**Kick-off: four-arm robot for keyhole surgery**

Hospitals want to offer robot-assisted abdominal surgery without rebuilding their theatres. We will make a teleoperated system in three wheeled units: a patient cart with four arms, a console for the seated surgeon, and an imaging trolley.

Volume: 40 systems a year, each used for about 200 operations a year.

Needs:
- Three arms work instruments and one holds a 10 mm stereo endoscope. Payload is 1.5 kg per arm.
- Each tool pivots within 2 mm of its incision, and this must not depend on software.
- Tool travel 250 mm; 40 N along the shaft, 10 N sideways at the tip, 8 N grip.
- All four arms work up to 0.5 m beyond the cart's front edge.
- Cart footprint at most 1.0 by 1.4 m; stowed height at most 2.0 m.
- The cart stands on a 5° slope in any working pose.
- All units together weigh at most 1,500 kg.
- Supply 230 V, 1,500 W for the system.
- After a stop or mains failure the arms hold still. For 30 minutes staff can take out tools and move arms away by hand.
- The console suits seated eye heights from 1,130 to 1,280 mm.
- The trolley carries four units, each up to 370 by 360 by 145 mm, and a 27-inch monitor with VESA 100 holes.
- Anything that crosses into the sterile field is sterilised or replaced for each patient. Everything else is wiped with disinfectant.
- IEC 60601-1 and IEC 80601-2-77 apply.

Cost aim: €220,000 a system for parts and bought units, tooling included.

We have our own machining, fabrication and assembly. Regular suppliers offer castings, forgings, sheet metal, extrusions, plastics moulding and forming, additive manufacture, springs, gears, electronics and finishing.

---

**Three cases that size the machine**

First, an arm can lie level with its tool drawn back and 1.5 kg on it. Second, all four arms can be run out and swung to one side, and the cart must still stand at 5°. Third, 10 N at the tip of a fully inserted tool is levered up at the incision. The tip is then about 300 mm inside and the tool's head 217 mm outside, so the port sees 10 × 517 / 217 = 24 N.

**Four arms on one boom**

Four small carts, each with half the allowed footprint, would cover 2.8 m² and take the staff's places at the table. One cart with the arms hung from an overhead boom keeps the floor clear.

A fixed boom long enough for the 0.5 m would carry its overhang through every corridor. I make it telescopic. Run in, the nearest arm's pivot lies about 167 mm beyond the toes; the ram's 400 mm makes that 567. The ram is aluminium tube, 170 by 130 with 8 mm walls. With 200 kg at the hub, 553 mm ahead of its front guides, it sees about 6 MPa and bends about 0.2 mm.

A mast slides in the column over 500 mm. At the bottom the boom's top is 1,760 mm high.

**Standing at 5°**

The mass limit lets me put ballast low. The chassis is a steel plate 60 mm thick: about 0.8 m² × 0.06 m × 7,850 kg/m³ = 380 kg. Castors alone would bear too far inboard, so four floor locks press down rigid shoes that bear 437 mm from the middle. I estimate the worst centre of mass at 360 mm aside and 739 mm high. It tips at atan(77 / 739) = 6°. Boom swing and reach are freed only while all four locks report load.

**A pivot without software**

A general robot arm could hold the incision by calculation, which the brief rules out. A curved rail about the incision would do it mechanically, but 140° of pitch at 540 mm radius needs 1.3 m of rail per arm, right beside its neighbours.

I use a parallelogram with sides of 265 and 288 mm. Stainless straps on equal 54 mm pulleys keep its members parallel, so the spar turns about a point in space. Two more axes, yaw and a sideways clearance tilt, pass through the same point. Dowels fix the structural joints from elbow to cannula clamp, but for the links' lids and anchor plates, which countersunk screws centre.

**What each axis needs and gets**

- *Clearance, yaw, pitch:* one drive design serves all twelve axes, with a frameless motor, a 100:1 strain-wave reducer, a brake and two encoders. It gives 24 Nm rated; the peak is 2.5 A × 0.24 × 100 × 0.7 = 42 Nm.
- *Pitch:* a 60/50 pulley pair raises 24 to 28.8 Nm. With estimated masses, the level arm needs 9.81 × (2.3 × 0.30 + 2.2 × 0.50 + 1.3 × 0.29 + 1.6 × 0.14) = 23 Nm. At the 50 Nm peak the first strap pulls 50 / 0.0304 = 1.6 kN and is rated at 3.6 kN; preload and bending fatigue have yet to be worked out.
- *Yaw* needs about 15 Nm. *Clearance* can need nearly 30 Nm with everything laid out sideways. That is above its rating and below its peak, so such poses are held on the brake, 0.8 × 100 = 80 Nm.
- *Insertion:* 0.04 Nm on a 2 mm lead gives 2π × 0.04 × 0.9 / 0.002 = 113 N. I rate the axis at 50 N continuous; carriage and tool weigh 22 N.
- *Jaws:* 0.3 Nm × 0.75 / 1.44 = 0.16 Nm, or 9 N at 17 mm.
- *Lift:* 2π × 4 × 0.9 / 0.005 = 4.5 kN. Two rail clamps hold 4 kN if the screw drive fails, so the moving part must stay under 400 kg. Over people that is no reserve: the clamps must hold twice the weight, 7.8 kN at 400 kg, perhaps with a second pair, which would take some of the lift's travel.
- *Boom reach:* 0.64 Nm on a 5 mm lead gives 720 N. *Swing and hub* turn about vertical axes and have 137 Nm each. On a 5° slope, 200 kg at 1.14 m puts 195 Nm on the swing. Its brake holds that, with 2.5 × 160 = 400 Nm, but the motor can't drive the boom uphill. It could let the boom down under control, with 2.5 A × 0.6 × 160 = 240 Nm before friction, but not bring it back, so on such a slope the boom must be run in before it swings. Then 0.74 m takes 127 Nm, and the boom's own weight a little more, against a peak of 240 × 0.7 = 168 Nm; that must be tried.

**Setting up by hand**

Each arm also needs a swing, a reach, a drop and a turn to bring it to its port. Sixteen more motor drives at perhaps €2,500 would take €40,000 of the cost aim. I use brakes and encoders instead, and staff move the arm while they hold a button.

The drop carries about 24.5 kg, or 240 N. Counterweights would add nearly 100 kg high up. A laminated constant-force spring of 238 N balances it, and two 200 N brakes hold it if the spring breaks.

**Crossing the sterile barrier**

Motors inside the instruments would have to survive the autoclave. I keep four 16 mm gear motors in the carriage and pass their motion through turning discs in a single-use adapter. Forty systems use 40 × 200 × 4 = 32,000 adapters a year, so its housing and floor are injection-moulded polycarbonate. Instruments have stainless shafts and jaws, and steel tendons. Squeezing two levers frees an instrument, and a cam lever frees its cannula.

**The surgeon's seat**

The viewer travels 200 mm and puts the eyes from 1,104 to 1,304 mm. The armrest lifts 100 mm. In each hand controller a spring carries the forearm: 65 mm × 0.91 N/mm × 0.03 m = 1.8 Nm, which bears 0.6 kg at the grip. The motors are then free for guiding the hand.

**Making forty a year**

A €50,000 injection tool spread over three years' 120 carts adds over €400 to each cover. So large open covers are vacuum-formed ABS, deep hollow ones are rotationally moulded HDPE, and small curved ones are printed in PA12. The forming and moulding ask for draft and round corners.

The arms' links, spars and brackets are milled 6061-T6, with pocket corners sized for the cutter. Setup beams, drops and the console's tower have constant sections and are extruded. Column and mast are steel tube. Reducers, motors, guides, screws, brakes, displays and trolley equipment are bought.

**Power and cables**

A 36 V bus drives the arms. Either stop button opens its contactor, and the drives' brakes close. Two batteries and a separate 24 V rail keep the computer, brake release and floor locks alive. The harness climbs inside the column, passes the hollow boom drives and splits into four. Slides have rolling loops or coils.

**Assembly and service**

Wheels, locks and lift go on the chassis first, then mast and column, electrical units, covers, boom, hub and setup chains. Drives are built on the bench. Each arm's links are stacked from the spar outward, and the finished arm is hung from below. For service, once its inlet and front panel are off, the base covers slide up the column clear of batteries and boards.

**Check against the brief**

- Four arms, 1.5 kg: met on pitch and yaw; clearance exceeds its continuous rating in extreme poses and needs a stronger drive, unless its duty there proves short enough.
- Pivot within 2 mm: geometry independent of software; accuracy and stiffness to be tested.
- Travel: met, 280 mm. Axial force: missed on a long pull, otherwise to be tested. For an upward pull, 91 N is left after weight briefly but only 28 N continuously. A push goes through the adapter's plastic latches. The insertion motor must give 40 + 22 = 62 N continuously, and may grow longer and heavier, and the spar with it. Side force: missed across the wrist, where 10 N at 27 mm takes 0.27 Nm. The drive gives 0.3 × 0.75 / 1.39 = 0.16 Nm, so its motor must grow from 0.3 to 0.5 Nm. Grip: to be tested.
- Reach: met, 567 mm.
- Footprint: met on the floor, 896 by 1,214 mm; the arms overhang it, the outer drops standing 1,075 mm apart, and the buyer must say if that counts. Stowed height: met, 1,760 mm.
- Tilt: 6° by estimate, but not shown. At 5° only 77 − 65 = 12 mm is left on a guessed 360, so the parts must be weighed and, if need be, ballast added or the shoes moved out; to be tested. It relies on an interlock, not a mechanical stop.
- Mass: met; the estimate is 1,160 kg, and a tally of pieces comes nearer 1,280.
- 230 V: met. 1,500 W: to be tested. The trolley's units are rated at 770 W, so battery charging must be limited during surgery.
- Stop and mains failure: met for the arms. The tools' roll, wrists and jaws have no brakes and may go slack. A slack jaw can let go a clamped vessel, so the jaw motors need power-off brakes, whose weight and length have to be worked out, for little room is left behind those motors. 1,870 Wh feeds the 480 W rail for over two hours. Console and trolley have no batteries, so picture and remote work end; the trolley needs a battery, or the buyer's word that tools may come out unseen.
- Eye heights: met, 1,104 to 1,304 mm for 1,130 to 1,280. Trolley loads: met for size, on a deck and shelves of at least 432 by 445 mm, 212 mm or more apart, with a VESA 100 plate.
- Sterility: to be tested; the arms' drapes are still to be designed. Wiping: covers and finishes must be tried with the disinfectants. Standards: to be tested.
- Cost: not costed; a parts list must be priced. Hand setup, covers without injection tools and shared drives serve it.

Weak spots for now: the lift guides hold side load by friction, with little reserve at low screw tension, so fitted grooves must carry it from mast to rails, and dowels from their blocks into the column. Some M6 heads bear on plastic without the washers they need. The dowels' 0.01 mm of interference lies within production scatter, so their holes must be reamed tighter.  The balance springs last some 13,000 strokes, and must be changed at half that, by the drop encoders' count. The console's sills, the column's hole at the tiller and the holes behind both inlets lack grommets and must get them: a chafed short there would disable a stop button or read as a pressed energy pedal.

**Not yet fit to hang over a patient**

The model that follows still lacks all these changes. Each holds up its release but the stroke count, which can wait while the springs are new.

design.py (build123d, millimetres) builds the pieces and their assembly, and ends with product, the parts list, where each made piece names the folder of its shop programs. Part 1 of 9:

FILE: design.py
"""Four-arm laparoscopic surgical robot: patient cart, surgeon console and imaging trolley."""

from collections import defaultdict, namedtuple
from contextlib import contextmanager
from functools import cache
from math import acos, atan2, cos, degrees, hypot, radians, sin, tan
from types import SimpleNamespace as Sizes

from build123d import *


XP, XN, YP, YN, UP, DOWN = (1, 0, 0), (-1, 0, 0), (0, 1, 0), (0, -1, 0), (0, 0, 1), (0, 0, -1)
CUT = Mode.SUBTRACT
TIGHT, SNUG = 0.04, 0.01  # interference of a large outer bearing ring, and of an inner one on its k5 journal
# Screws are class 10.9 or better, and go in with medium threadlocker.
CAP, SUNK, BUTTON = "ISO4762", "ISO10642", "ISO7380"
PITCH = {2: 0.4, 2.5: 0.45, 3: 0.5, 4: 0.7, 5: 0.8, 6: 1, 8: 1.25, 10: 1.5, 12: 1.75}
CLEARANCE = {2: 2.4, 2.5: 2.9, 3: 3.4, 4: 4.5, 5: 5.5, 6: 6.6, 8: 9, 10: 11, 12: 13.5}
HEAD = {2: 3.8, 2.5: 4.5, 3: 5.5, 4: 7, 5: 8.5, 6: 10, 8: 13, 10: 16, 12: 18}
KEY = {2: 1.5, 2.5: 2, 3: 2.5, 4: 3, 5: 4, 6: 5, 8: 6, 10: 8, 12: 10}

# A set of like screws: way points from tip to head, and seats are where the heads bear.
Bolts = namedtuple("Bolts", "kind m length way seats")
# A set of hardened m6 dowel pins in reamed holes: each runs from its seat along way
Dowels = namedtuple("Dowels", "d length way seats")


def polar(r, angle):
    return r * cos(radians(angle)), r * sin(radians(angle))


def ring(d, count, z, start=0):
    return [(*polar(d / 2, start + 360 * k / count), z) for k in range(count)]


def grid(xs, ys, zs):
    return [(x, y, z) for x in xs for y in ys for z in zs]


def both(v, middle=0):
    return middle - v, middle + v


def spot(frame, point=(0, 0, 0)):
    return tuple((frame * Pos(*point)).position)


def heading(frame, way):
    return tuple(Vector(spot(frame, way)) - frame.position)


def slip(pins):
    """The holes that slide over a pair of dowels are reamed a little over, so that both go on whatever their spacing."""
    return pins._replace(d=round(pins.d + 0.04, 2))


def moved(bolts, frame):
    return bolts._replace(way=heading(frame, bolts.way), seats=[spot(frame, p) for p in bolts.seats])


def facing(point, way):
    return Plane(origin=point, z_dir=way).location


# ---- Joint drives: z = 0 is the seat of the reducer's flange, the output looks up
ARM_DRIVE = Sizes(name="Arm", od=88, length=96, ratio=100, flange=84, flange_t=7, body=64, depth=28.5, out_z=20, out_d=54, quill=24, quill_bore=19, in_d=32, in_z=-35.5,
                  stator=60, stack=10, stack_z=-40, winding=4.5, gap_d=43, rotor_bore=33, neck_z=-52, web_z=-56, web=9, tail=15, tail_bore=11, bearing=(15, 28, 7),
                  brake_d=54, brake_h=14, room=66, tube=10,
                  mount=Bolts(CAP, 3, 16, UP, ring(74, 6, 7)), outlet=Bolts(CAP, 3, 5, UP, ring(40, 6, 20)), inlet=Bolts(CAP, 3, 20, DOWN, ring(25.5, 3, -52)),
                  stack_bolts=Bolts(CAP, 3, 30, DOWN, ring(48, 3, -86.6)))
BOOM_DRIVE = Sizes(name="Boom", od=147, length=106, ratio=160, flange=147, flange_t=11, body=115, depth=32.5, out_z=25, out_d=97, quill=44, quill_bore=36, in_d=54, in_z=-39.5,
                   stator=100, stack=15, stack_z=-45, winding=6, gap_d=76, rotor_bore=62, neck_z=-64, web_z=-70, web=10, tail=25, tail_bore=19, bearing=(25, 37, 7),
                   brake_d=80, brake_h=18, room=120, tube=18,
                   mount=Bolts(CAP, 5, 30, UP, ring(132, 8, 17.5)), outlet=Bolts(CAP, 5, 8, UP, ring(72, 8, 25)), inlet=Bolts(CAP, 4, 30, DOWN, ring(45, 3, -64)),
                   stack_bolts=Bolts(CAP, 3, 35, DOWN, ring(48, 3, -105.6)))
MOTOR_PLUG, BRAKE_PLUG, BUS_IN, BUS_OUT, BOARD_TURN = (-26, 0), (-20, 12), (-3, 23.5), (7, 23), Rot(0, 0, 120)  # all on the driver board's outer face
PLUG_H, BUS_PLUG_H, CODE_DISC_D = 8, 15, 33
BOARD_T, DRIVER_D, DRIVER_HOLE, BRAKE_POST = 1.6, 62, 20, 6

# ---- Setup pivots: z = 0 is the foot of the pin
PIN_D, PIN_FOOT, PIN_FOOT_D, PIN_THREAD, PIN_TAIL, PIN_BORE = 30, 7, 35, 25, 22, 10.5
PIN_SPIGOT, PIN_TOE_D, PIN_TOE = 3, 18, 116  # a swing pin stands in the hub's top plate and in its floor
PIVOT_OD, PIVOT_SPAN, PIVOT_WASHER, PIVOT_BRAKE_Z = 47, 40, 2, 58
PIVOT_SEAT, STOP_D, STOP_OUT = PIVOT_OD - TIGHT / 2, 10, 8
SWING_STOP, TURN_STOP = Sizes(r=42, length=20, swing=60), Sizes(r=34, length=24, swing=120)
PIN_BOLTS = Bolts(CAP, 5, 16, DOWN, ring(21, 4, -6, 45))
SWING_PIN_BOLTS = Bolts(CAP, 5, 16, DOWN, ring(21, 4, -PIN_SPIGOT - 4, 45))
TURN_DOWELS, SWING_DOWELS = Dowels(5, 16, UP, ring(21, 2, -8, 90)), Dowels(5, 16, UP, ring(21, 2, -PIN_SPIGOT - 8, 90))  # they take the brake's torque
# A small brake holds each pin through a 50 to 1 strain wave gear, which the hand drives backward once the brake is freed.
# Each stage of the unit is a diameter and the height at which it ends; tail is where the pin's flat ends
SWING_BRAKE = Sizes(name="Swing", gear=(85, 78), brake=(64, 98), encoder=(46, 104), tail=104, bolts=Bolts(CAP, 4, 25, UP, ring(75, 6, 73.5)))
TURN_BRAKE = Sizes(name="Setup", gear=(64, 100), brake=(48, 120), encoder=(46, 126), tail=76, bolts=Bolts(CAP, 4, 50, UP, ring(56.5, 4, 100, 22.5)))
KNUCKLE_WAY = Sizes(z=1724, slope=12.5)  # the cables pass under the gear, and rise through the knuckle's tongue to this height

# ---- Arms: the origin is the remote centre, x runs back along an axis, z across the links
CENTRE_AHEAD, CENTRE_Z, ELBOW_Z = 745, 862, 1278
CLEARANCE_SLOPE, YAW_SLOPE = 26, 40
CLEARANCE_FACE, YAW_FACE = 720, 805
BARREL = (637, -70)
BARREL_FLAT, BARREL_PORT, NOSE_X = 40, -90.5, 615
BASE_ANGLE, SPAR_ANGLE = -9.5, 26  # of the parallelogram's sides, from yaw axis and instrument shaft
OUTER_LENGTH, DRIVE_LENGTH = 265, 288
PITCH_AT = polar(OUTER_LENGTH, BASE_ANGLE)
FIRST_LENGTH = hypot(BARREL[0] - PITCH_AT[0], BARREL[1] - PITCH_AT[1])
FIRST_ANGLE = degrees(atan2(BARREL[1] - PITCH_AT[1], BARREL[0] - PITCH_AT[0]))
TRAY_H, TRAY_WALL, LINK_GAP = 32, 3, 2
PULLEY_D, PITCH_PULLEY_D, MOTOR_PULLEY_D, STRAP_T, STRAP_Z = 54, 60, 50, 0.8, (16.8, 23.2)
STUD_D, STUD_L, STUD_Z = 5, 3.5, 20  # a stud welded to the strap anchors it in the middle of each wrap
STUD_ANGLE = {"Hub pulley": 68, "Pitch pulley": -62, "Anchor pulley": 113, "Motor pulley": -84}
FIRST_LINK = Sizes(name="First link", length=FIRST_LENGTH, r0=44, r1=45, z=71, lid=16, edge=10, wheels=(PITCH_PULLEY_D, MOTOR_PULLEY_D))
DRIVE_LINK = Sizes(name="Drive link", length=DRIVE_LENGTH, r0=41, r1=44, z=31, lid=6, edge=4, wheels=(PULLEY_D, PULLEY_D))
OUTER_LINK = Sizes(name="Outer link", length=OUTER_LENGTH, r0=40, r1=41, z=-9, lid=6, edge=4, wheels=(PULLEY_D, PULLEY_D))
RIM_INSET, RIM_ANGLES = 7.5, (-90, -30, 30, 90)
for link in (FIRST_LINK, DRIVE_LINK, OUTER_LINK):
    link.lid_bolts = Bolts(SUNK, 4, 25 if link.lid > 6 else 16, UP, grid((58, link.length - 58), both(15), [TRAY_H + link.lid]))
    link.anchor_bolts = Bolts(SUNK, 4, link.lid + 4, UP, ring(34, 4, TRAY_H + link.lid, 45))
    # A lid that carries the next joint's hub is screwed down all round it
    link.rim_bolts = Bolts(SUNK, 3, 12, UP, [spot(Pos(link.length, 0, TRAY_H + link.lid), polar(link.r1 - RIM_INSET, angle)) for angle in RIM_ANGLES])
HUB_BOLTS = Bolts(CAP, 4, 30, UP, ring(31, 4, 22.5, 45))
MOTOR_PULLEY_BOLTS = Bolts(CAP, 3, 16, UP, ring(40, 6, 25))
ANCHOR_HEX, ANCHOR_SEAT, LINK_SEAT = 17, ARM_DRIVE.bearing[1] + 0.03, 65 - SNUG
ANCHOR_Z = 6.5  # the anchor pulley's bearing takes the strap's pull, 1.5 kN at the peak of the 2.25 kN that it bears
PRESSER, PRESSER_T = (59, 79), 1.5  # the ring that holds a link bearing's outer ring against its shoulder
PRESSER_BOLTS = Bolts(SUNK, 2.5, 8, DOWN, ring(70.5, 6, -PRESSER_T, 30))
HUB_DOWEL = Dowels(4, 12, UP, [(15.5, 0, -7)])
STATUS_LIGHT = Sizes(r=28, arc=110, w=6.2, deep=2.5)
CLUTCH_KEY = Sizes(xs=(396, 422), ys=(-30, -16), t=1.2, lead=(400, -23))

CLEARANCE_DRIVE_AT = Pos(CLEARANCE_FACE + ARM_DRIVE.out_z, 0, 0) * Rot(0, -90, 0) * Rot(0, 0, 90)
YAW_DRIVE_AT = Pos(YAW_FACE - ARM_DRIVE.out_z, 0, 0) * Rot(0, 90, 0) * Rot(0, 0, 90)
PITCH_DRIVE_AT = Pos(*BARREL, FIRST_LINK.z - ARM_DRIVE.flange_t)
FIRST_LINK_AT = Pos(*PITCH_AT, FIRST_LINK.z) * Rot(0, 0, FIRST_ANGLE)
KNEE = Rot(0, 0, CLEARANCE_SLOPE - YAW_SLOPE)  # the clearance axis, seen from the yaw axis
ARM_PLANE = Pos(-CENTRE_AHEAD, 0, CENTRE_Z - ELBOW_Z) * Rot(90, 0, 0)  # seen from the elbow
ELBOW_DRIVE_AT = ARM_PLANE * Rot(0, 0, CLEARANCE_SLOPE) * CLEARANCE_DRIVE_AT
TAIL_BOLTS = Bolts(CAP, 4, 16, DOWN, ring(74, 4, -ARM_DRIVE.length - 8, 45))
BARREL_CAP_BOLTS = TAIL_BOLTS._replace(seats=TAIL_BOLTS.seats[::2])
LINK_MOUNT = Bolts(CAP, 3, 20, UP, ring(74, 6, ARM_DRIVE.flange_t + 6))
PAD_T, STRUT_W, SHELL_D, SHELL_WALL, ELBOW_D, COLLAR_D = 16, 46, 94, 2, 89.8, 92
ELBOW_CORNER = (0, 0, CENTRE_Z - ELBOW_Z + CENTRE_AHEAD * tan(radians(CLEARANCE_SLOPE)))  # where the clearance axis meets the drop's
# The shoulder's neck, from the yaw cap to the clearance boss: the middle of a section, its slope, width and depth
NECK_ROWS = [(812, 0, 90, 90, 42), (811.5, -33, 86, 88, 43), (798, -66, 54, 81, 44), (757, -89, 36, 75, 41), (718, -115, 44, 81, 41), (702, -145, 72, 88, 37), (697, -174, 76, 90, 34)]
PAD_BOLTS = Bolts(CAP, 3, 16, UP, ring(40, 6, ARM_DRIVE.out_z + 12))
SHELL_BOLTS = Bolts(CAP, 3, 16, UP, [(793, -70, 33), (718, -118, 33)])
LEFT_SHELL_BOLTS = SHELL_BOLTS._replace(way=DOWN, seats=[(x, y, -z) for x, y, z in SHELL_BOLTS.seats])
BARREL_BOLTS = Bolts(CAP, 5, 20, YP, grid(both(11, BARREL[0]), [BARREL[1] + BARREL_FLAT + 13], both(12)))
NOSE_BOLT = Bolts(SUNK, 3, 8, XN, [(NOSE_X, BARREL[1] + BARREL_FLAT + 7, 0)])
TAIL_DOWELS = Dowels(4, 12, UP, ring(74, 2, -ARM_DRIVE.length - 6, 90))
PAD_DOWELS = Dowels(3, 8, UP, ring(40, 2, ARM_DRIVE.out_z - 4, 30))
LINK_DOWELS = Dowels(3, 16, UP, ring(74, 2, -5, 30))
MOUNT_DOWELS = Dowels(3, 16, UP, ring(74, 2, -9.5, 30))  # with the six screws of its flange, they take a reducer's torque into its housing
BARREL_DOWELS = Dowels(4, 12, YN, grid(both(12, BARREL[0]), [BARREL[1] + BARREL_FLAT + 7], [3]))
PITCH_DOWELS = (LINK_DOWELS, moved(slip(BARREL_DOWELS), PITCH_DRIVE_AT.inverse()))
PULLEY_DOWELS = moved(PAD_DOWELS, Pos(0, 0, -ARM_DRIVE.flange_t))
BRACKET_T, BRACKET_ROOM = 18, 12  # the yaw bracket is hollow over the driver board's plugs
BRACKET_CHANNEL = Sizes(half=22, wall=5, top=32, heel=BARREL[0] + 22, port=(BARREL[0] + 7, -3, 0))  # two webs and a heel tie its tongue to the rim
BRACKET_BOLTS = Bolts(CAP, 4, 25, DOWN, ring(74, 4, -ARM_DRIVE.length - BRACKET_T, 45))

# ---- Spars: x runs up the instrument shaft from the remote centre, y forward
SPAR_X, SPAR_BACK, SPAR_FLOOR, SPAR_FRONT, SPAR_W = (52, 540), -84, -77, -48, 60
SPAR_PIVOT = polar(DRIVE_LENGTH, -SPAR_ANGLE)
LUG_HUB_AT = Pos(*SPAR_PIVOT, OUTER_LINK.z) * Rot(0, 0, 10)
LUG_X, LUG_WAY, CABLE_LANE = (150, 330), 260, -23.3
INSERTION, SLIDER_X, SLIDER_Z, SCREW_AT, SCREW_SEAT = 280, 420, -7, (-62, 16), 13 - TIGHT / 4
CARRIAGE_X, CARRIAGE_BACK, ADAPTER_X, INSTRUMENT_X = (392, 487), -45, 497, (502, 545)
SPOOLS = [(-9, 15), (-9, -15), (-28, 15), (-28, -15)]  # roll, wrist and two jaws
SHAFT_D, SCOPE_D, CANNULA_D, BOWL_D, CANNULA_TIP, BOWL_X = 8, 10, 11.5, 28, -36, (62, 100)
SHAFT_X, WRIST_X, JAW_X, WRIST_PIN, TENDON = (19, 514), 3, -7, 1.5, 0.5
SHAFT_TUBE, WRIST_DRUM = (6, 7.5), Sizes(root=5.6, rim=6.6, w=0.6, run_out=3)  # the steel tube under the shaft's insulation, and the groove for the wrist's tendon
JAW_TEETH = Sizes(first=7, pitch=1.3, count=8, r=0.55, deep=0.35)
# The generator's monopolar cord plugs onto a 4 mm pin (IEC 60601-2-2) in a well of the head; an insulated lead runs from it down the shaft to the clevis
HF_PIN, HF_LEAD = Sizes(y=-13, d=4, floor=535, top=544, tail=2.5, well=9), Sizes(d=0.7, way=(2.05, 0.75), end=(2.3, 1))
LIGHT_POST = Sizes(x=30, d=9, z=(534, 592))  # on the endoscope, beside the camera head
ROLL_TOP, ROLL_THRUST = 510, (8, 16, 5)  # a ball bearing on the roll pulley takes the tendons' pull
IDLER_R, IDLER_T, GUIDE_X, WRIST_LANES = 2.2, 0.8, 8, (1.45, 2.3)  # a jaw's tendon crosses from a guide pulley to one on the wrist's pin, and so stays on it
JAW_GROOVE = Sizes(root=5.4, rim=6.6, w=0.6, z=0.8, arc=(85, 327), run_out=3)  # round the hub, from the finger's back to its gripping face
HEAD_IDLERS = [(1.9, 519.4), (1.6, 519.4), (-1.2, 525)]  # wrist and jaws: where each tendon goes down, toward its spool, and its pulleys' height
SPOOL_SPLIT, SPINDLE_D, COLLAR_H = (506, 523, 523, 523), 4, 7.5  # one end of a tendon is fast to the spool, the other to the collar above this height
DRIVE_PEGS, PEG_H, PEG_LEAD, PEG_PLAY = [(3, 2.6), (2.5, -2.85)], 2, 0.4, 0.08  # diameter and place: a disc and its spool engage one way only
# A disc slides along its shaft's tongue and across it in the spool's slots. The tongue lies off centre, so that the disc fits one way round
SPOOL_FOOT, DISC_FLANGE, DISC_FLOAT, TONGUE, TONGUE_TIP, MOTOR_PILOT = ADAPTER_X + 0.2, (490.4, 494.4), 0.25, (-1.1, 1.9), 493, 8
TONGUE_PLAY, ADAPTER_DRAFT = 0.03, 3  # a close key, so that the tendons see no backlash
ADAPTER_ROOM = [(-41, -21, 2), (6, -21, 2), (6, -8, 1), (-8, -8, 6.5), (-8, 8, 6.5), (6, 8, 1), (6, 21, 2), (-41, 21, 2)]  # it keeps the moulding's walls even
DISC_SPRING = Sizes(wire=0.5, outer=7.2, coils=3.5, free=12.5, seat=482)  # 2.1 N on an engaged disc, 3.2 N on one that is pushed back
ADAPTER_STUDS, STUD_SIZE = grid([ADAPTER_X], [-18.5], both(18)), (4, 3.5)  # they locate the instrument before the pegs touch, and take the drives' torque
RELEASE = Sizes(ys=(-24, -13), pivot=510, top=530, root=22.4, inner=25.4, t=2.8, web=1.5)  # an instrument's two release levers
TENDON_YIELD = 0.75  # of a tool motor's torque, after the spool's bearings and the pulleys
BLOCK_X = (104, 462)
LUG_BOLTS = Bolts(CAP, 4, 14, YP, grid((185, 235, 285), [SPAR_FLOOR - 2], [CABLE_LANE]))
LUG_DOWELS = Dowels(4, 12, YN, grid((165, 273), [SPAR_BACK + 6], [CABLE_LANE]))
SPAR_COVER_BOLTS = Bolts(BUTTON, 3, 6, YP, [(93, SPAR_FRONT + 1.5, 0), (535.5, SPAR_FRONT + 1.5, 0)])
BLOCK_BOLTS = Bolts(SUNK, 3, 12, YN, grid([4], [SPAR_BACK], both(6, SCREW_AT[1])))
SPINDLE_MOTOR_BOLTS = Bolts(CAP, 2, 12, XN, grid([0], both(9, SCREW_AT[0]), [SCREW_AT[1]]))
NUT_BOLTS = Bolts(CAP, 3, 12, XP, grid([SLIDER_X + 22], both(10.2, SCREW_AT[0]), [SCREW_AT[1]]))
CARRIAGE_BOLTS = Bolts(SUNK, 4, 16, YP, grid((SLIDER_X - 1, SLIDER_X + 12), [CARRIAGE_BACK + 6], [SLIDER_Z]))
TOOL_MOTOR_BOLTS = Bolts(CAP, 2, 8, XP, grid([CARRIAGE_X[1] - 3], [0], both(6.5)))
CARRIAGE_BOARD_BOLTS = Bolts(CAP, 2.5, 6, XN, grid([407 - BOARD_T], [-35], both(20)))
CARRIAGE_COVER_BOLT = Bolts(SUNK, 3, 8, UP, [(440, CARRIAGE_BACK + 3.2, SPAR_W / 2)])
ADAPTER_DOWELS, ADAPTER_FLOOR, ADAPTER_LUG = Dowels(3, 8, XP, grid([CARRIAGE_X[1] - 4], (-34, -16), [0])), CARRIAGE_X[1] + 1, Sizes(top=CARRIAGE_X[1] + 4, ys=(-41.5, -27))
IDLER_BLOCK_BOLTS = Bolts(SUNK, 3, 12, DOWN, grid(both(14), [4.5], [ADAPTER_X]))
INSTRUMENT_BOLTS = Bolts(SUNK, 3, 12, XN, grid([ADAPTER_X], (-36, -25), [0]))
CLAMP_X, CLAMP_MIDDLE, JAW_HINGE, JAW_SWING = (65, 81), 73, (-43, 14.5), 4.8
CLAMP_BOLTS = Bolts(CAP, 4, 20, YN, grid([CLAMP_MIDDLE], [SPAR_FRONT - 12], (-13, 3)))
CLAMP_DOWELS = Dowels(4, 12, YP, grid([CLAMP_MIDDLE], [SPAR_FRONT - 6], (-23, -5)))  # they set the cannula on the instrument's axis
HINGE_PIN = Dowels(3, 16, XN, [(CLAMP_X[1], *JAW_HINGE)])
HINGE_SEAT = HINGE_PIN._replace(d=2.98)  # reamed under size, since only its grip keeps this pin in
CAM_AT, CAM_R, CAM_THROW, CAM_PAST = Pos(CLAMP_MIDDLE, -33.5, 26.16), 6, 1.2, 10  # shut, the cam stands this many degrees past its centre

# ---- Profile rails: x along the rail, z = 0 its seat
RAIL_12 = Sizes(w=12, h=8, top=13, gap=3, block_w=27, block_l=35, bx=15, by=20, m=3, deep=4, screw=3, screw_l=8, seat=3.5, pitch=25, grams=0.65)
RAIL_15 = Sizes(w=15, h=12.5, top=24, gap=4.5, block_w=34, block_l=56, bx=26, by=26, m=4, deep=7, screw=4, screw_l=14, seat=7, pitch=60, grams=1.25)
RAIL_20 = Sizes(w=20, h=17.5, top=30, gap=4.6, block_w=44, block_l=77, bx=36, by=32, m=5, deep=7, screw=5, screw_l=16, seat=9, pitch=60, grams=2.2)
RAIL_30 = Sizes(w=28, h=26, top=45, gap=6, block_w=60, block_l=97, bx=40, by=40, m=8, deep=11, screw=8, screw_l=25, seat=15, pitch=80, grams=4.5)
RAIL_STOP, RAIL_CLAMP = 4, (110, 80)
CLIP_SCREW = Bolts(CAP, 5, 12, UP, [(0, 0, 1.6)])

# ---- Patient cart base: the column's axis is the origin
BASE_HALF = [(182, -585, 30), (204, -738, 50), (440, -738, 62), (440, 90, 300), (345, 460, 80)]
SKIRT_Z, DECK_Z, TOE_Z, BAND_Z, PLINTH_Z = (45, 135), 328, 240, 430, 452
CHASSIS_Z, COVER_WALL, TRIM, GLUE_LINE = (40, 100), 3, 7, 0.16
PLINTH_FOOT, PLINTH_LIP, PLINTH_TOP = (314, -520, 330), (279, -400, 200), (264, -380, 170)  # half width, front, rear
FRONT_CASTOR, STABILISER, DRIVE_WHEEL, WHEEL_D = (322, -610), (398, (-440, 90)), (255, 250), 200
LOCK_STROKE = 35  # down to a level floor; the rest of a floor lock's stroke is for an uneven one
LOCK_FOOT = Sizes(length=84, width=44, z=(-65, -50), edge=3)  # a rigid shoe, which lies across the cart and bears out to the skirt
CASTOR_PLATE_BOLTS = Bolts(CAP, 8, 25, UP, grid(both(70), both(70), [12]))
WHEEL_BRACKET_BOLTS = Bolts(CAP, 10, 65, UP, grid([-15], both(60), [50]))
WHEEL_BOLTS = Bolts(CAP, 8, 40, XN, [(-30, -25, 15), (-30, 25, 15), (-30, 0, 35)])
STABILISER_BOLTS = Bolts(CAP, 8, 25, UP, ring(76, 2, 10, 90))
COVER_POSTS = [(x, y, CHASSIS_Z[1]) for x, y in ((-200, -440), (200, -440), (-190, 120), (190, 120))]
DECK_BOLTS = Bolts(BUTTON, 6, 16, UP, [(x, y, DECK_Z + GLUE_LINE / 2) for x, y, _ in COVER_POSTS])
SKIRT_BOLTS, STANDOFF = Bolts(SUNK, 4, 12, YN, grid((-372, -262, 262, 372), [BASE_HALF[1][1] - 6.9], [84])), 21.5
STANDOFFS = [(x, BASE_HALF[1][1] + 18, z) for x, _, z in SKIRT_BOLTS.seats]
BATTERY, SUPPLY, COMPUTER, CONTACTOR, CONVERTER = (170, 340, 170), (220, 110, 65), (180, 140, 60), (60, 50, 70), (100, 150, 45)
SAFETY_BOARD = Sizes(xs=(-60, 60), ys=(-40, 40), holes=grid(both(54), both(34), [0]), hole=3.2)
SPACER_H = 8

# ---- Column and lift
COLUMN_W, COLUMN_Y, COLUMN_Z, TUBE_WALL = 220, (-155, 145), (120, 1220), 10
MAST_W, MAST_Z, MAST_BAND, LIFT = 180, (630, 1487), 10, (-240, 260)
MAST_PLUG, MAST_SHIM, MAST_PORT = 1442, 1.5, (-55, -55)
LIFT_RAIL_LENGTH, LIFT_BLOCKS, LIFT_RAIL_X = 855, (945, 1165), 48  # the rails' upper ends never enter the collar
COLLAR_GAP, WIPER_T, GUARD_T, GUARD_LEAD, RAIL_STRIP, LIFT_BUFFER = 2, 2, 5, (94, 124), (20, 0.3), (54, 84, 13)
LIFT_CLAMP_Z, LIFT_SEAT = sum(LIFT_BLOCKS) / 2, 1  # the rails' seats are milled this deep, and a shim behind each block makes it up
HOLD_D, COLUMN_HOLD, MAST_HOLD = 5.5, grid(both(80), [0], (160, 1205)), grid([0], [0], (650, 950))  # tooling holes, by which the long tubes are screwed to the machine's table
CABLE_BAR, BAR_CLIPS, LIFT_BAR_AT = (20, 470), (200, 460), Pos(66, -128, CHASSIS_Z[1])
LIFT_BAR_BOLT, BOOM_BAR_BOLT = Bolts(CAP, 8, 70, DOWN, [(0, 0, -60)]), Bolts(CAP, 8, 40, DOWN, [(0, 0, -12)])
PANEL_Z, COLLAR_Z, RING_LIGHT = (PLINTH_Z + 1, 1160), (1160, 1225), (808, 128)
COLUMN_BOLTS = Bolts(CAP, 12, 40, UP, grid(both(140), (-170, -5, 160), [COLUMN_Z[0]]))
MAST_FOOT_BOLTS = Bolts(CAP, 5, 30, DOWN, ring(MAST_W - TUBE_WALL, 4, MAST_Z[0] - 20))
MAST_HEAD_BOLTS = [Bolts(SUNK, 10, 25, (0, side, 0), grid(both(x), [side * MAST_W / 2], [1472])) for side, x in ((-1, 60), (1, 18))]
PANEL_BOLTS = Bolts(BUTTON, 5, 12, YN, grid(both(70), [COLUMN_Y[0] - 5], (694, 1139)))
COLLAR_BOLTS = [Bolts(SUNK, 4, 12, (side, 0, 0), [(side * (COLUMN_W / 2 + 4), 0, 1175)]) for side in (-1, 1)]
HANDLE_Z, HANDLE_Y, HANDLE_W, HANDLE_T = 840, 316, 510, 32
TILLER_BOLTS = Bolts(CAP, 6, 20, YP, grid(both(62), [COLUMN_Y[1] + 8], both(40, HANDLE_Z)))
HANDLE_BOLTS = Bolts(CAP, 5, 40, YP, grid(both(20), [HANDLE_Y + HANDLE_T], both(14, HANDLE_Z)))
# Screw drives: z = 0 is the screw's shoulder, and the motor lies below
LIFT_SCREW = Sizes(name="Lift", d=32, lead=5, length=625, journal=25, bearing=(25, 52, 20), end=17, nut=(50, 52, 80, 12), flange=(190, 16), body=132, room=70, depth=90, motor=(110, 138, 19, 70), locknut=(38, 7, 1.5),
                   mount=Bolts(CAP, 8, 40, UP, ring(160, 4, 0, 20)), motor_bolts=Bolts(CAP, 8, 25, DOWN, ring(115, 4, -102, 45)), nut_bolts=Bolts(CAP, 8, 25, DOWN, ring(65, 4, -12, 45)))
REACH_SCREW = Sizes(name="Reach", d=16, lead=5, length=520, journal=12, bearing=(12, 32, 16), end=8, nut=(28, 50, 48, 10), flange=(110, 12), body=80, room=50, depth=62, motor=(60, 100, 14, 50), locknut=(22, 5, 1),
                    mount=Bolts(CAP, 6, 20, DOWN, ring(95, 4, -12, 45)), motor_bolts=Bolts(CAP, 5, 20, DOWN, ring(70, 4, -74, 45)), nut_bolts=Bolts(CAP, 5, 20, DOWN, ring(38, 4, -10, 45)))
LIFT_SCREW_Z = 335
LIFT_POST = (24, LIFT_SCREW_Z - LIFT_SCREW.flange[1] - CHASSIS_Z[1], LIFT_SCREW.mount.m, 30)

# ---- Neck, boom and hub
SLEW_Z, NECK_D, NECK_Z, NECK_MOUTH = (1550, 1575), 265, (1499, 1824), 140
BOOM_Z, BOOM_W, BOOM_H, BOOM_Y, BOOM_SEAM, BOOM_TAIL = 1912, 330, 175, (-630, 120), 126, 330
FRAME_SIZE, FRAME_WALL, RAM_SIZE, RAM_WALL, RAM_Y, REACH = (264, 166), 16, (170, 130), 8, (-650, 70), (0, 400)
REACH_RAIL_LENGTH, REACH_BLOCKS, RAM_SEAT, RAM_SEAT_PLAY = 718, (-585, -375), 1.5, 0.05  # each rail lies in a fitted groove, whose flanks take the ram's weight
REACH_SHIM = (FRAME_SIZE[0] - RAM_SIZE[0]) / 2 - FRAME_WALL + RAM_SEAT - RAIL_20.top
REACH_DOWELS = Dowels(5, 16, UP, grid(both(8), [0], [RAIL_20.top - 6.5]))  # they hand that weight on from each block to the frame
HUB_Y, HUB_Z, HUB_PLATE, HUB_FACE = -738, (1668, 1800), 12, 1823.5
HUB_RING, HUB_RING_Z = (80, 124, 165), (1801, 1823)  # bore, rollers' circle and outside of the bearing that the hub hangs on
SWING_DRIVE_AT = Pos(0, 0, 1585 + BOOM_DRIVE.out_z) * Rot(180, 0, 0)
HUB_DRIVE_AT = Pos(0, HUB_Y, HUB_FACE + BOOM_DRIVE.out_z) * Rot(180, 0, 0)
REACH_SCREW_AT = Pos(0, BOOM_Y[1] + 12, BOOM_Z) * Rot(90, 0, 0)
REACH_NUT_AT = Pos(0, RAM_Y[1] + 12, BOOM_Z) * Rot(90, 0, 0)
BOOM_BAR_AT = Pos(55, BOOM_Y[1], BOOM_Z - 44) * Rot(90, 0, 0)
FRAME_FLOOR = BOOM_Z - FRAME_SIZE[1] / 2
SLEW_INNER_BOLTS = Bolts(CAP, 8, 70, DOWN, ring(112, 8, SLEW_Z[0] - 52, 22.5))
SLEW_OUTER_BOLTS = Bolts(CAP, 8, 70, DOWN, ring(187, 8, SLEW_Z[0] + 8.6, 22.5))
SWING_OUTPUT_BOLTS = Bolts(CAP, 5, 55, DOWN, ring(72, 8, 1538))
NECK_BOLTS = Bolts(SUNK, 8, 35, UP, ring(187, 16, FRAME_FLOOR + FRAME_WALL, 11.25))
NECK_COVER_BOLTS = Bolts(BUTTON, 5, 12, DOWN, ring(187, 4, SLEW_Z[0] - COVER_WALL - 0.2, 45))
FRAME_END_BOLTS = Bolts(CAP, 5, 25, YP, grid(both(124), [BOOM_Y[1] + 12], both(45, BOOM_Z)))
RAM_END_BOLTS = Bolts(CAP, 4, 20, YP, grid(both(81), [RAM_Y[1] + 12], both(40, BOOM_Z)))
SLEEVE_BOLTS = Bolts(SUNK, 4, 16, DOWN, grid(both(80), (-480, -200), [BOOM_Z - BOOM_H / 2]))
SLEEVE_WALL, SLEEVE_PLAY, NOSE_DROOP = 4, 0.4, 16
BOOM_TAIL_BOLTS = Bolts(CAP, 5, 12, YP, grid(both(100), [BOOM_Y[1] + 12 + COVER_WALL], [BOOM_Z]))
NOSE_BOLTS = Bolts(SUNK, 8, 25, DOWN, grid(both(55), (-612, -566), [BOOM_Z - RAM_SIZE[1] / 2]))
NOSE_COVER_BOLTS = [Bolts(SUNK, 3, 8, (side, 0, 0), [(side * 88, HUB_Y, 1850)]) for side in (-1, 1)]
HUB_OUTPUT_BOLTS = moved(Bolts(CAP, 5, 40, DOWN, ring(72, 8, HUB_Z[1] - HUB_PLATE + 3)), Pos(0, HUB_Y, 0))
HUB_INNER_BOLTS = moved(Bolts(CAP, 5, 30, DOWN, ring(97, 10, HUB_Z[1] - HUB_PLATE)), Pos(0, HUB_Y, 0))
HUB_OUTER_BOLTS = moved(Bolts(CAP, 5, 25, DOWN, ring(148, 10, HUB_RING_Z[0] + 5.4, 4.5)), Pos(0, HUB_Y, 0))
HUB_HALF = [(16, -887, 70), (60, -880, 150), (152, -844), (152, -772), (118, -700, 30), (96, -625), (50, -610), (22, -648, 14)]
HUB_ROOM_HALF, HUB_BROW, HUB_CORE_X = [(58, -866, 13), (58, -832, 13), (92, -826, 13), (92, -730, 13), (72, -715, 13), (72, -674, 13)], 8, 124
HUB_CORE_SEATS = grid(both(76), [-850], [0]) + grid(both(102), [-706], [0])
HUB_TOP_BOLTS = Bolts(SUNK, 8, 35, UP, [(x, y, HUB_Z[1]) for x, y, _ in HUB_CORE_SEATS])
LASER_Y, JUNCTION, JUNCTION_AT = -840, (60, 40, 30), Pos(0, -795, HUB_Z[0] + HUB_PLATE) * Rot(0, 0, 90)

# ---- Setup chains: x runs along the beam from its pivot; the carriage rides on its -y side
OUTER_PIVOT, INNER_PIVOT, KNUCKLE_R, KNUCKLE_X = (168, -800), (80, -590), 54, 76
BEAM_W, BEAM_Z, BEAM_OFFSET, BEAM_RECESS, OUTER_BEAM, INNER_BEAM = 76, 1734, 30, 16, 525, 425
BEAM_RAIL_LENGTH, BEAM_RAIL_Z, SETUP_REACH = 264, 36, 200
SCOOP = Sizes(level=62, depth=6, run_out=45, end=195)  # the bevels of a beam's outer edges: from its axis at 45 degrees, and how far short of its end they run out
FAIRING_ROWS = [(36, -53, 44, 14), (47, -62, 37, 16), (60, -66.5, 20, 18)]  # from knuckle to beam: x, the flank that the beam is cranked toward, the other flank, and the corners
DROP_AHEAD, DROP_ASIDE, DROP_X, DROP_W, DROP_Z, DROP_TUBE_D, DROP_TUBE_Z = 112, 92, (-49, 64), 102, (1434, 1796), 90, (1314, 1672)
DROP_RAIL_LENGTH, DROP_RAIL_Z, DROP_FLAT, DROP_BLOCK_Z, DROP = 364, 1331, 36, 1463, (-200, 100)
# pivot, beam, side of the knuckle's crank, swing, middle of the swing, carriage, heading, yaw and pitch as posed
Chain = namedtuple("Chain", "pivot beam crank swing middle carriage heading yaw pitch")
CHAINS = [Chain((-OUTER_PIVOT[0], OUTER_PIVOT[1]), OUTER_BEAM, 1, 152, 180, 340, -59, -5, 16), Chain((-INNER_PIVOT[0], INNER_PIVOT[1]), INNER_BEAM, -1, 136, 112, 304, -70, -2, 16),
          Chain(INNER_PIVOT, INNER_BEAM, -1, 80, 92, 297, -106, 0, 18), Chain(OUTER_PIVOT, OUTER_BEAM, -1, 58, 0, 390, -119, 9, 18)]
# The arms stand folded together: the boom runs out and the neighbours are moved aside before a setup joint has its whole range
ROOM_FOR = {"swing 1": {"swing 4": -60, "turn 4": 110, "swing 3": -40, "turn 3": 50, "swing 2": -10, "turn 1": -10},
            "swing 2": {"swing 1": 45, "turn 1": -70, "reach 1": 70, "swing 4": -45, "swing 3": -40, "turn 2": -60},
            "swing 3": {"swing 1": 60, "turn 1": -80, "reach 1": 140, "swing 4": -55, "turn 4": 25, "swing 2": 35, "turn 2": -90, "reach 2": 30},
            "swing 4": {"turn 4": 110},
            "reach 2": {"drop 3": -100},
            "turn 1": {"swing 1": 60, "reach 1": 140, "drop 1": -150},
            "turn 2": {"swing 4": -105, "turn 4": 80, "swing 3": -30, "turn 3": 70, "drop 3": 80, "reach 3": 10, "swing 2": -50, "drop 2": -160},
            "turn 3": {"swing 1": 20, "turn 1": -85, "swing 4": -70, "turn 2": -70, "drop 2": -150, "reach 3": 80, "drop 3": -150},
            "turn 4": {"swing 1": 50, "turn 1": -70, "turn 2": -60, "drop 2": 50, "swing 3": 10, "turn 3": -60, "drop 3": 50, "drop 4": -150}}
BEAM_CAP_BOLTS = Bolts(CAP, 4, 12, XP, grid([4], [0], both(59)))
ROOT_COVER_BOLTS = Bolts(SUNK, 4, 25, YN, grid((KNUCKLE_X + 60, KNUCKLE_X + 72), [-BEAM_W / 2], [0]))
DROP_BOLTS = Bolts(CAP, 6, 20, XN, grid([DROP_X[0] - 12], [28], (BEAM_Z - 44, BEAM_Z - 8, BEAM_Z + 28)))
DROP_DOWELS = Dowels(5, 16, XP, grid([DROP_X[0] - 8], [34], (BEAM_Z - 52, BEAM_Z + 46)))  # they take the twist of the arm's weight into the carriage
REACH_COVER_BOLTS = [Bolts(SUNK, 3, 12, (0, 0, side), [(-85, 24, BEAM_Z + side * 66)]) for side in (-1, 1)]
DROP_CAP_BOLTS = Bolts(SUNK, 3, 12, UP, grid([-39], both(41), [DROP_Z[1] + 4]) + grid([32], both(43), [DROP_Z[1] + 4]))
# The balance spring's end block is bolted to the drop tube at the top of the travel, where the strips are still wound in
STRIP_X, STRIP_END = 23, (1565, 1605)
# Twelve strips of 301 steel, set to a radius of 19, are wound together on one drum, and the drop brakes hold if one breaks
BALANCE = Sizes(strips=12, w=40, t=0.3, coil=66, at=(-6, 0, DROP_Z[1] - 38))
DRUM_WELL = Sizes(xs=(-33, 28.5), half=29, depth=58, notch=22)  # at the top of its travel the tube rises round the drum, with a lane for the cables beside it
TUBE_NOTCH, LEAD_WAY = 36, 14
STRIP_END_BOLTS = Bolts(BUTTON, 6, 16, XP, grid([DROP_FLAT], [0], (STRIP_END[0] + 9, STRIP_END[0] + 25)))
# A slide's brake and read head: x runs along the travel, and z = 0 is the seat of the strip or scale
BRAKE_SIZE, BRAKE_STRIP_T, BRAKE_EAR, READ_HEAD, SCALE_SIZE = (56, 20), 3, (6, 10), (20, 6.5, 2), (5, 1.4)
REACH_BRAKE_BOLTS = Bolts(CAP, 4, 16, UP, grid(both(10), [0], [RAIL_15.top + 10]))
DROP_BRAKE_BOLTS = Bolts(CAP, 4, 12, XP, grid([BRAKE_EAR[1]], both(16), [13.5]))
REACH_HEAD_BOLTS = Bolts(CAP, 2.5, 25, DOWN, grid(both(6), [0], [READ_HEAD[2] + 3]))
DROP_HEAD_BOLTS = Bolts(CAP, 2.5, 25, XP, grid([READ_HEAD[0] / 2], [0], (11, 20)))
REACH_SCALE_Z, DROP_STRIP_Y, DROP_CHANNEL_Y = 56.7, 48.5, 37.5
LOOP_Z, LOOP_LANE, LOOP_PORT, CARRIAGE_PORT, SLIDE_GROMMET = 17.2, 16, 150, -24, (9, 12, 8)  # where the harness leaves the beam, from its end, and enters the carriage
SETUP_BOARD = Sizes(xs=(-27, 27), ys=(-48, 48), holes=grid(both(22), both(36), [0]), hole=3.2)
BALANCER_BOLTS = Bolts(SUNK, 4, 10, UP, grid(both(19, BALANCE.at[0]), [0], [DROP_Z[1] + 4]))
WEDGE_BOLTS = Bolts(BUTTON, 3, 6, XP, grid([DROP_X[1] + 2.5], [0], (1560, 1740)))
DROP_BUTTON = (DROP_X[1] + 10, 1645)
COLLAR_SCREWS = [Bolts(CAP, 5, 12, (*polar(1, a), 0), [(*polar(38.5, a), ELBOW_Z + 42)]) for a in (67.5, 157.5, 247.5)]

# ---- Surgeon console: the origin lies on the floor, midway between the toes
CONSOLE = Pos(1355, -60, 0) * Rot(0, 0, 19)
CASTOR_H, CONSOLE_W, CONSOLE_L, CONSOLE_Z, CROSS_Y = 115, 930, 915, 150, 560
CONSOLE_HALF = [(0, CROSS_Y), (350, CROSS_Y, 20), (350, 230, 30), (285, 190, 30), (285, 0, 35), (465, 0, 35), (465, 195, 35), (404, 195, 12), (404, 322, 12), (465, 322, 6), (465, CONSOLE_L, 35)]
CONSOLE_CASTORS = grid(both(375), (45, CONSOLE_L - 70), [CASTOR_H])
POST_AT, POST_SIZE, POST_Z, ARMREST_Z, ARMREST_LIFT = (378, 95), (124, 112), (270, 535), (625, 678), (0, 100)
POST_GAP, POST_LAP = 0.6, 20
STOP_ASIDE, STOP_Z, STOP_SEAT, STOP_BAY = 43, 650, 40, 90  # the stop button stands just proud of the pad by the surgeon's right hand, in a bay of a hand's width
ARMREST_RISE, TOWER_BROW = 14, 15
LIFTER_BOLTS = Bolts(CAP, 6, 20, UP, grid(both(40), [0], [CONSOLE_Z + 8]))
LIFTER_TOP_BOLTS = Bolts(SUNK, 6, 20, UP, grid(both(12), [0], [ARMREST_Z[0] + 8]))
FOOT_COVER_BOLTS, FOOT_GRIP, FOOT_TOP = Bolts(CAP, 5, 55, DOWN, [(-50, -74, CASTOR_H), (-50, 78, CASTOR_H)]), 45, CONSOLE_Z + 82
FOOT_TAIL = (-26, 22)  # behind each foot the leg is waisted from the outside
SILL_W, SILL_H, SIDE_SILL, CROSS_SILL = 112, 62, 555, 700
SIDE_SILL_Y, REAR_SILL_T = 326, 12
REAR_SILL_BOLTS = Bolts(CAP, 6, 50, DOWN, grid((-310, -110, 110, 310), [CONSOLE_L - REAR_SILL_T / 2], [CASTOR_H]))
BOX_Z, BOX_POSTS = (CONSOLE_Z + SILL_H + GLUE_LINE, 328), grid(both(325), [700], [CONSOLE_Z])
BOX_POST_L = BOX_Z[1] - COVER_WALL - CONSOLE_Z - 0.1
BOX_BOLTS = Bolts(BUTTON, 6, 16, UP, [(x, y, BOX_Z[1] + GLUE_LINE / 2) for x, y, _ in BOX_POSTS])
TOWER_W, TOWER_Y, TOWER_Z = 230, (695, 845), (CONSOLE_Z, 1485)
TOWER_PORTS = [(x, y) for x in both(95) for y in (715, 825)]
TOWER_BOLTS = Bolts(CAP, 10, 65, DOWN, [(x, y, CASTOR_H) for x, y in TOWER_PORTS])
TOWER_CAP_BOLTS = Bolts(CAP, 5, 40, UP, [(x, y, TOWER_Z[1] + TOWER_BROW + 10) for x, y in TOWER_PORTS[::3]])
YOKE_BOLTS = Bolts(CAP, 8, 25, YP, grid(both(88), [TOWER_Y[1] + 10], (1020, 1170)))
PUSH_BAR_BOLTS = Bolts(CAP, 6, 50, YP, grid(both(88), [TOWER_Y[1] + 38], [880]))
CHANNEL_W, CHANNEL_Y, VIEWER_LIFT_Z, VIEWER_HEIGHT = 114, (TOWER_Y[0] - 6, TOWER_Y[0] + 34), (1085, TOWER_Z[1]), (-200, 0)  # of what fills the tower's front channel
VIEWER_LIFT_BOLTS = Bolts(CAP, 5, 16, YN, grid(both(46), [CHANNEL_Y[1] - 11], (1100, 1370)))
GIB_W, GIB_FOOT, GIB_WEB, HANGER_NECK = 40, TOWER_Y[0] - 19, (-17, 1), 1573  # gib and hanger are equally wide, and lap at the tilt axis
GIB_GRIP, GIB_ROWS = 40, (1410, 1460)
GIB_BOLTS = Bolts(CAP, 6, 50, YN, grid(both(12), [GIB_FOOT - GIB_GRIP], GIB_ROWS))
TILT_AT, POD_Z, POD_FRAME_Y, FACE_Y, EYE_Z, EYE_SPACING, HEAD_SENSOR_Z = (385, 1608), 1351, (359, 365), 120, 1304, 63, 1245
POD_ROWS = [(-45, 127, 140), (30, 171, 151), (120, 207, 156), (250, 231, 154), (370, 211, 137), (440, 157, 101), (470, 104, 68)]  # y, half width and half height of the shell
POD_WALL, POD_FULLNESS, POD_PORT = 4, 2.4, Sizes(xs=(-40, 26), ys=(345, 452))  # its sections are a little fuller than an ellipse; the hanger and the cables go in by the port
POD_MOUTH = [(125, 1170), (-27, 1312, 140), (-27, 1400, 220), (3, 1540)]  # from the side: the face opening recedes under the chin and over the brow
LINER_HALF = [(0, 1201), (54, 1205), (103, 1219), (134, 1247), (139, 1300), (134, 1351), (128, 1403), (104, 1455), (54, 1485), (0, 1492)]
POD_BOLTS = Bolts(BUTTON, 6, 16, YP, grid([0], [POD_ROWS[-1][0]], both(35, POD_Z)))
HANGER_BOLTS = Bolts(CAP, 5, 16, YN, grid(both(13), [POD_FRAME_Y[0]], (1375, 1440)))
DISPLAY_BOLTS = Bolts(CAP, 4, 12, YP, grid([0], [POD_FRAME_Y[1]], both(25, EYE_Z)))
LINER_BOLT = Bolts(BUTTON, 4, 10, YN, [(0, FACE_Y - 3, EYE_Z + 42)])
GIB_COVER_BOLTS = Bolts(BUTTON, 4, 10, XP, [(GIB_W / 2 + 4, 520, 1575), (GIB_W / 2 + 4, 615, 1480)])
TRAY_W, TRAY_Y, TRAY_Z, TRAY_T = 580, (140, CROSS_Y), (25, 148), 3
TRAY_BOLTS = Bolts(BUTTON, 6, 16, YN, grid((-230, 0, 230), [CROSS_Y - TRAY_T], [133]))
TRAY_EAR = Sizes(out=30, length=45)  # an ear on each side flange hangs the tray's front under the frame's toe

TRAY_EAR_BOLTS = Bolts(BUTTON, 6, 16, DOWN, grid(both(TRAY_W / 2 + 17), [TRAY_Y[0] + TRAY_EAR.length / 2], [CASTOR_H - TRAY_T]))
STEP_BOLTS = Bolts(BUTTON, 4, 10, DOWN, grid(both(240), [500], [TRAY_Z[0]]))
PEDAL_X, PEDAL_Y, STEP_H = (-160, 105, 220), (385, 495), 50
PEDAL_BOLTS = Bolts(BUTTON, 3, 6, UP, grid(both(41), [0], [3]))
SIDE_PEDAL_AT, SIDE_PEDAL_BOLTS = Plane(origin=(TRAY_T - TRAY_W / 2, 330, 70), x_dir=YP, z_dir=XP).location, Bolts(BUTTON, 4, 10, DOWN, grid(both(35), [0], [-TRAY_T]))
PEDAL_PORT, HOOD_W, HOOD_Y, HOOD_Z = 150, 130, CROSS_Y - 24, (130, 200)
HOOD_BOLTS = Bolts(CAP, 3, 16, YN, grid(both(45, PEDAL_PORT), [CROSS_Y - 7], [188]))

# ---- Hand controllers: the origin lies under the yaw axis
CONTROLLER_AT, SUPPORT_Z, CONTROLLER_SHOULDER, UPPER_LINK, FOREARM, CRANK, GRIP_Z = (258, 630), 1178, 952, 270, 300, 55, 820
SERVO = Sizes(d=60, length=36, shaft=30, reach=12, case_bolts=Bolts(SUNK, 4, 16, UP, ring(48, 3, 10, 90)), out_bolts=Bolts(SUNK, 4, 16, UP, ring(18, 3, 22, 90)))
GIMBAL_SERVO = Sizes(d=24, length=26, shaft=6, flat=2.5, reach=15, case_bolts=Bolts(SUNK, 3, 8, UP, ring(17, 2, 4)), out_bolts=None)
TILT_SERVO = Sizes(d=50, length=34, shaft=30, reach=20, case_bolts=Bolts(CAP, 3, 20, UP, ring(42, 3, 14, 90)), out_bolts=Bolts(SUNK, 4, 25, UP, ring(18, 3, 37, 90)))
# From the grip's centre to a link's two inner faces, and the depth of the leg that sits on the shaft before it
GIMBAL_LINKS = {"Outer gimbal link": Sizes(reach=68, drop=77, deep=20), "Middle gimbal link": Sizes(reach=41, drop=54, deep=12), "Inner gimbal link": Sizes(reach=42, drop=25, deep=14)}
GIMBAL_W, GIMBAL_SEAT, GIMBAL_GAP, GIMBAL_TURN = 30, 4, 2, 34  # each grip is turned out toward its hand
GIMBAL_RANGES = [both(240), both(135), (-55, 125), both(270)]  # of the right hand; the left is its mirror image
UPPER_BAR, FOREARM_BAR, ROD_X, LINK_PLAY = Sizes(xs=(10, 20), r=16), Sizes(xs=(-4.6, 9.8), length=FOREARM - 28, r0=12, r1=9), (-9.8, -4.8), 0.4
WRIST_X_OFFSET, WRIST_POST_D, ELBOW_BOSS_D, CRANK_BOSS = 2.5, 36, 46, Sizes(at=(15, -62), d=40, x=-38)
# A spring on the crank's horn bears the forearm and gimbal, so that the motors hold no weight and nothing falls without power
HORN, HAND_SPRING, SPRING_POST = 30, Sizes(wire=1.6, outer=12, coils=64, free=125, fitted=190, x=2), 6
SPRING_POST_Z = CONTROLLER_SHOULDER + HAND_SPRING.fitted - SPRING_POST
PADDLE, PINCH = Sizes(x=9.5, z=-24, length=39, spring=-8, seat=3), 11  # a finger paddle's hinge, its arm to the magnet, where its spring lies, and its swing
SUPPORT_BOLTS = Bolts(CAP, 6, 20, YP, grid(both(28), [TOWER_Y[1] + 10 - CONTROLLER_AT[1]], [SUPPORT_Z + 13]))
SUPPORT_COVER_BOLTS = [Bolts(SUNK, 4, 12, (side, 0, 0), [(side * 54, 60, SUPPORT_Z + 13)]) for side in (-1, 1)]
CHEEK_BOLTS = Bolts(CAP, 5, 20, XP, grid([32], both(22), [SUPPORT_Z - 20]))
YAW_COVER_BOLTS = Bolts(SUNK, 3, 8, UP, grid([0], both(28), [SUPPORT_Z - 5]))

# ---- Imaging trolley: the origin lies on the floor under its middle
TROLLEY = Pos(-1146, 178, 0) * Rot(0, 0, -33)
SHELF, SHELF_Z, SHELF_T = (432, 445, 23), (448, 670, 882, 1122), 2
TROLLEY_W, TROLLEY_L, TROLLEY_Z = 508, 456, (CASTOR_H, 160, 168)
UPRIGHT, UPRIGHT_Y, UPRIGHT_LEAN = (26, 124), -122, 12.5
SOCKETS, SOCKETS_AT = (56, 180, 40), Pos(0, 191, TROLLEY_Z[2]) * Rot(0, 0, -90)
MONITOR, MONITOR_AT = (620, 52, 318), (20, -100, 1380)
DECK_PLATE_BOLTS = Bolts(SUNK, 6, 20, UP, grid(both(229), (20, 150), [TROLLEY_Z[2]]) + grid(both(120), both(TROLLEY_L / 2 - 15), [TROLLEY_Z[2]]))
UPRIGHT_BOLTS = Bolts(CAP, 8, 70, DOWN, grid([0], both(46, UPRIGHT_Y + 2), [CASTOR_H]))
POST_MIDDLE, DOUBLER, DOUBLER_T = (MONITOR_AT[0], MONITOR_AT[1] + 50), 180, 5  # a plate under the top shelf spreads the monitor post's load
MONITOR_POST_BOLTS = Bolts(CAP, 6, 20, DOWN, grid(both(22, POST_MIDDLE[0]), [POST_MIDDLE[1]], [-SHELF_T - DOUBLER_T]))
VESA_BOLTS = Bolts(CAP, 4, 12, YP, grid(both(50, MONITOR_AT[0]), [MONITOR_AT[1] + 30], both(50, MONITOR_AT[2])))  # VESA 100
VESA_PLATE_BOLTS = Bolts(SUNK, 4, 12, YN, grid([MONITOR_AT[0]], [MONITOR_AT[1] + 26], both(35, MONITOR_AT[2])))
BUMPER_T, BUMPER_RIB, BUMPER_Z, BUMPER_SCREW = 7, 3, (TROLLEY_Z[0] - 1, TROLLEY_Z[2] + 6), 62
BUMPER_BOLTS = [Bolts(SUNK, 4, 16, way, [(*seat, sum(BUMPER_Z) / 2)]) for way, seat in ((XP, (BUMPER_T, -BUMPER_SCREW)), (YP, (-BUMPER_SCREW, BUMPER_T)))]
GRILLE = Sizes(y=-85, count=18, pitch=10, w=4, h=26, z=47)  # in both sides of the two upper units


# ================================================================ Features
def slab(outline, z0, z1, r=0, plane=Plane.XY, mode=Mode.ADD):
    """Extrudes an outline from z0 to z1. A corner's third number is its radius; r serves the others."""
    with BuildSketch(plane.offset(z0)) as sketch:
        Polygon(*[p[:2] for p in outline], align=None)
        for x, y, radius in [(*p, r)[:3] for p in outline]:
            if radius:
                fillet(sketch.vertices().sort_by_distance((x, y, 0))[0], radius)
    return extrude(sketch.sketch, amount=z1 - z0, dir=plane.z_dir, mode=mode)


def corners(xs, ys):
    return [(xs[0], ys[0]), (xs[1], ys[0]), (xs[1], ys[1]), (xs[0], ys[1])]


def mirrored(half):
    """A whole outline from its half at +x."""
    return [*half, *[(-p[0], *p[1:]) for p in reversed(half)]]


SIDE, FRONT = Plane.YZ, Plane.XZ  # outlines in (y, z) along x, and in (x, z) along -y


def block(xs, ys, zs, r=0, along="z", mode=Mode.ADD):
    """A box whose edges along one axis are rounded."""
    if along == "x":
        return slab(corners(ys, zs), *xs, r, SIDE, mode)
    if along == "y":
        return slab(corners(xs, zs), -ys[1], -ys[0], r, FRONT, mode)
    return slab(corners(xs, ys), *zs, r, mode=mode)


def rod(d, start, end, at=(0, 0, 0), way=UP, mode=Mode.ADD):
    """A cylinder from start to end along way, at one point or at each of a list."""
    points = at if isinstance(at, list) else [at]
    return add([Solid.make_cylinder(d / 2, abs(end - start), Plane(origin=Vector(*p) + Vector(way) * min(start, end), z_dir=way)) for p in points], mode=mode)


def bore(d, start, end, at=(0, 0, 0), way=UP):
    return rod(d, start, end, at, way, CUT)


def turned(profile, at=Location(), mode=Mode.ADD):
    """Revolves a profile of (diameter, z) or (diameter, z, corner radius) about z."""
    with BuildSketch(Plane.XZ) as sketch:
        Polygon(*[(p[0] / 2, p[1]) for p in profile], align=None)
        for d, z, radius in [p for p in profile if len(p) > 2]:
            fillet(sketch.vertices().sort_by_distance((d / 2, z, 0))[0], radius)
    return revolve(at * sketch.sketch, Axis.Z.located(at), mode=mode)


def sleeve(inner, outer, z0, z1, at=Location()):
    return turned([(inner, z0), (outer, z0), (outer, z1), (inner, z1)], at)


def stadium(length, r0, r1, z0, z1, plane=Plane.XY, mode=Mode.ADD):
    """Two circles a length apart along x, joined by their tangents."""
    angle = degrees(acos((r0 - r1) / length))
    (ax, ay), (bx, by) = polar(r0, angle), polar(r1, angle)
    with BuildSketch(plane.offset(z0)) as sketch:
        with BuildLine():
            ThreePointArc((ax, ay), (-r0, 0), (ax, -ay))
            Line((ax, -ay), (length + bx, -by))
            ThreePointArc((length + bx, -by), (length + r1, 0), (length + bx, by))
            Line((length + bx, by), (ax, ay))
        make_face()
    return extrude(sketch.sketch, amount=z1 - z0, dir=plane.z_dir, mode=mode)


def hexagon(flats, z0, z1, plane=Plane.XY, mode=Mode.ADD):
    return slab([polar(flats / 2 / cos(radians(30)), 60 * k) for k in range(6)], z0, z1, plane=plane, mode=mode)


def clear(*sets, room=None):
    """Clearance holes, with countersinks, or counterbores that reach room above the seats."""
    for bolts in sets:
        bore(CLEARANCE[bolts.m], -bolts.length, 0, bolts.seats, bolts.way)
        if bolts.kind == SUNK:
            top = 2.24 * bolts.m / 2
            add([Solid.make_cone(top, bolts.m / 2, top - bolts.m / 2, Plane(origin=p, z_dir=-Vector(bolts.way))) for p in bolts.seats], mode=CUT)
        elif room:
            bore((HEAD[bolts.m] if bolts.kind == CAP else 1.9 * bolts.m) + 0.7, 0, room, bolts.seats, bolts.way)


def tap(*sets, past=None):
    """Tapped holes, which run past the screws' tips."""
    for bolts in sets:
        bore(bolts.m, -bolts.length - (past or round(3.5 * PITCH[bolts.m] + 0.4, 1)), 0, bolts.seats, bolts.way)


def ream(*sets):
    """Holes for dowel pins, which run past both of their ends."""
    for pins in sets:
        bore(pins.d, -1.2, pins.length + 1.2, pins.seats, pins.way)
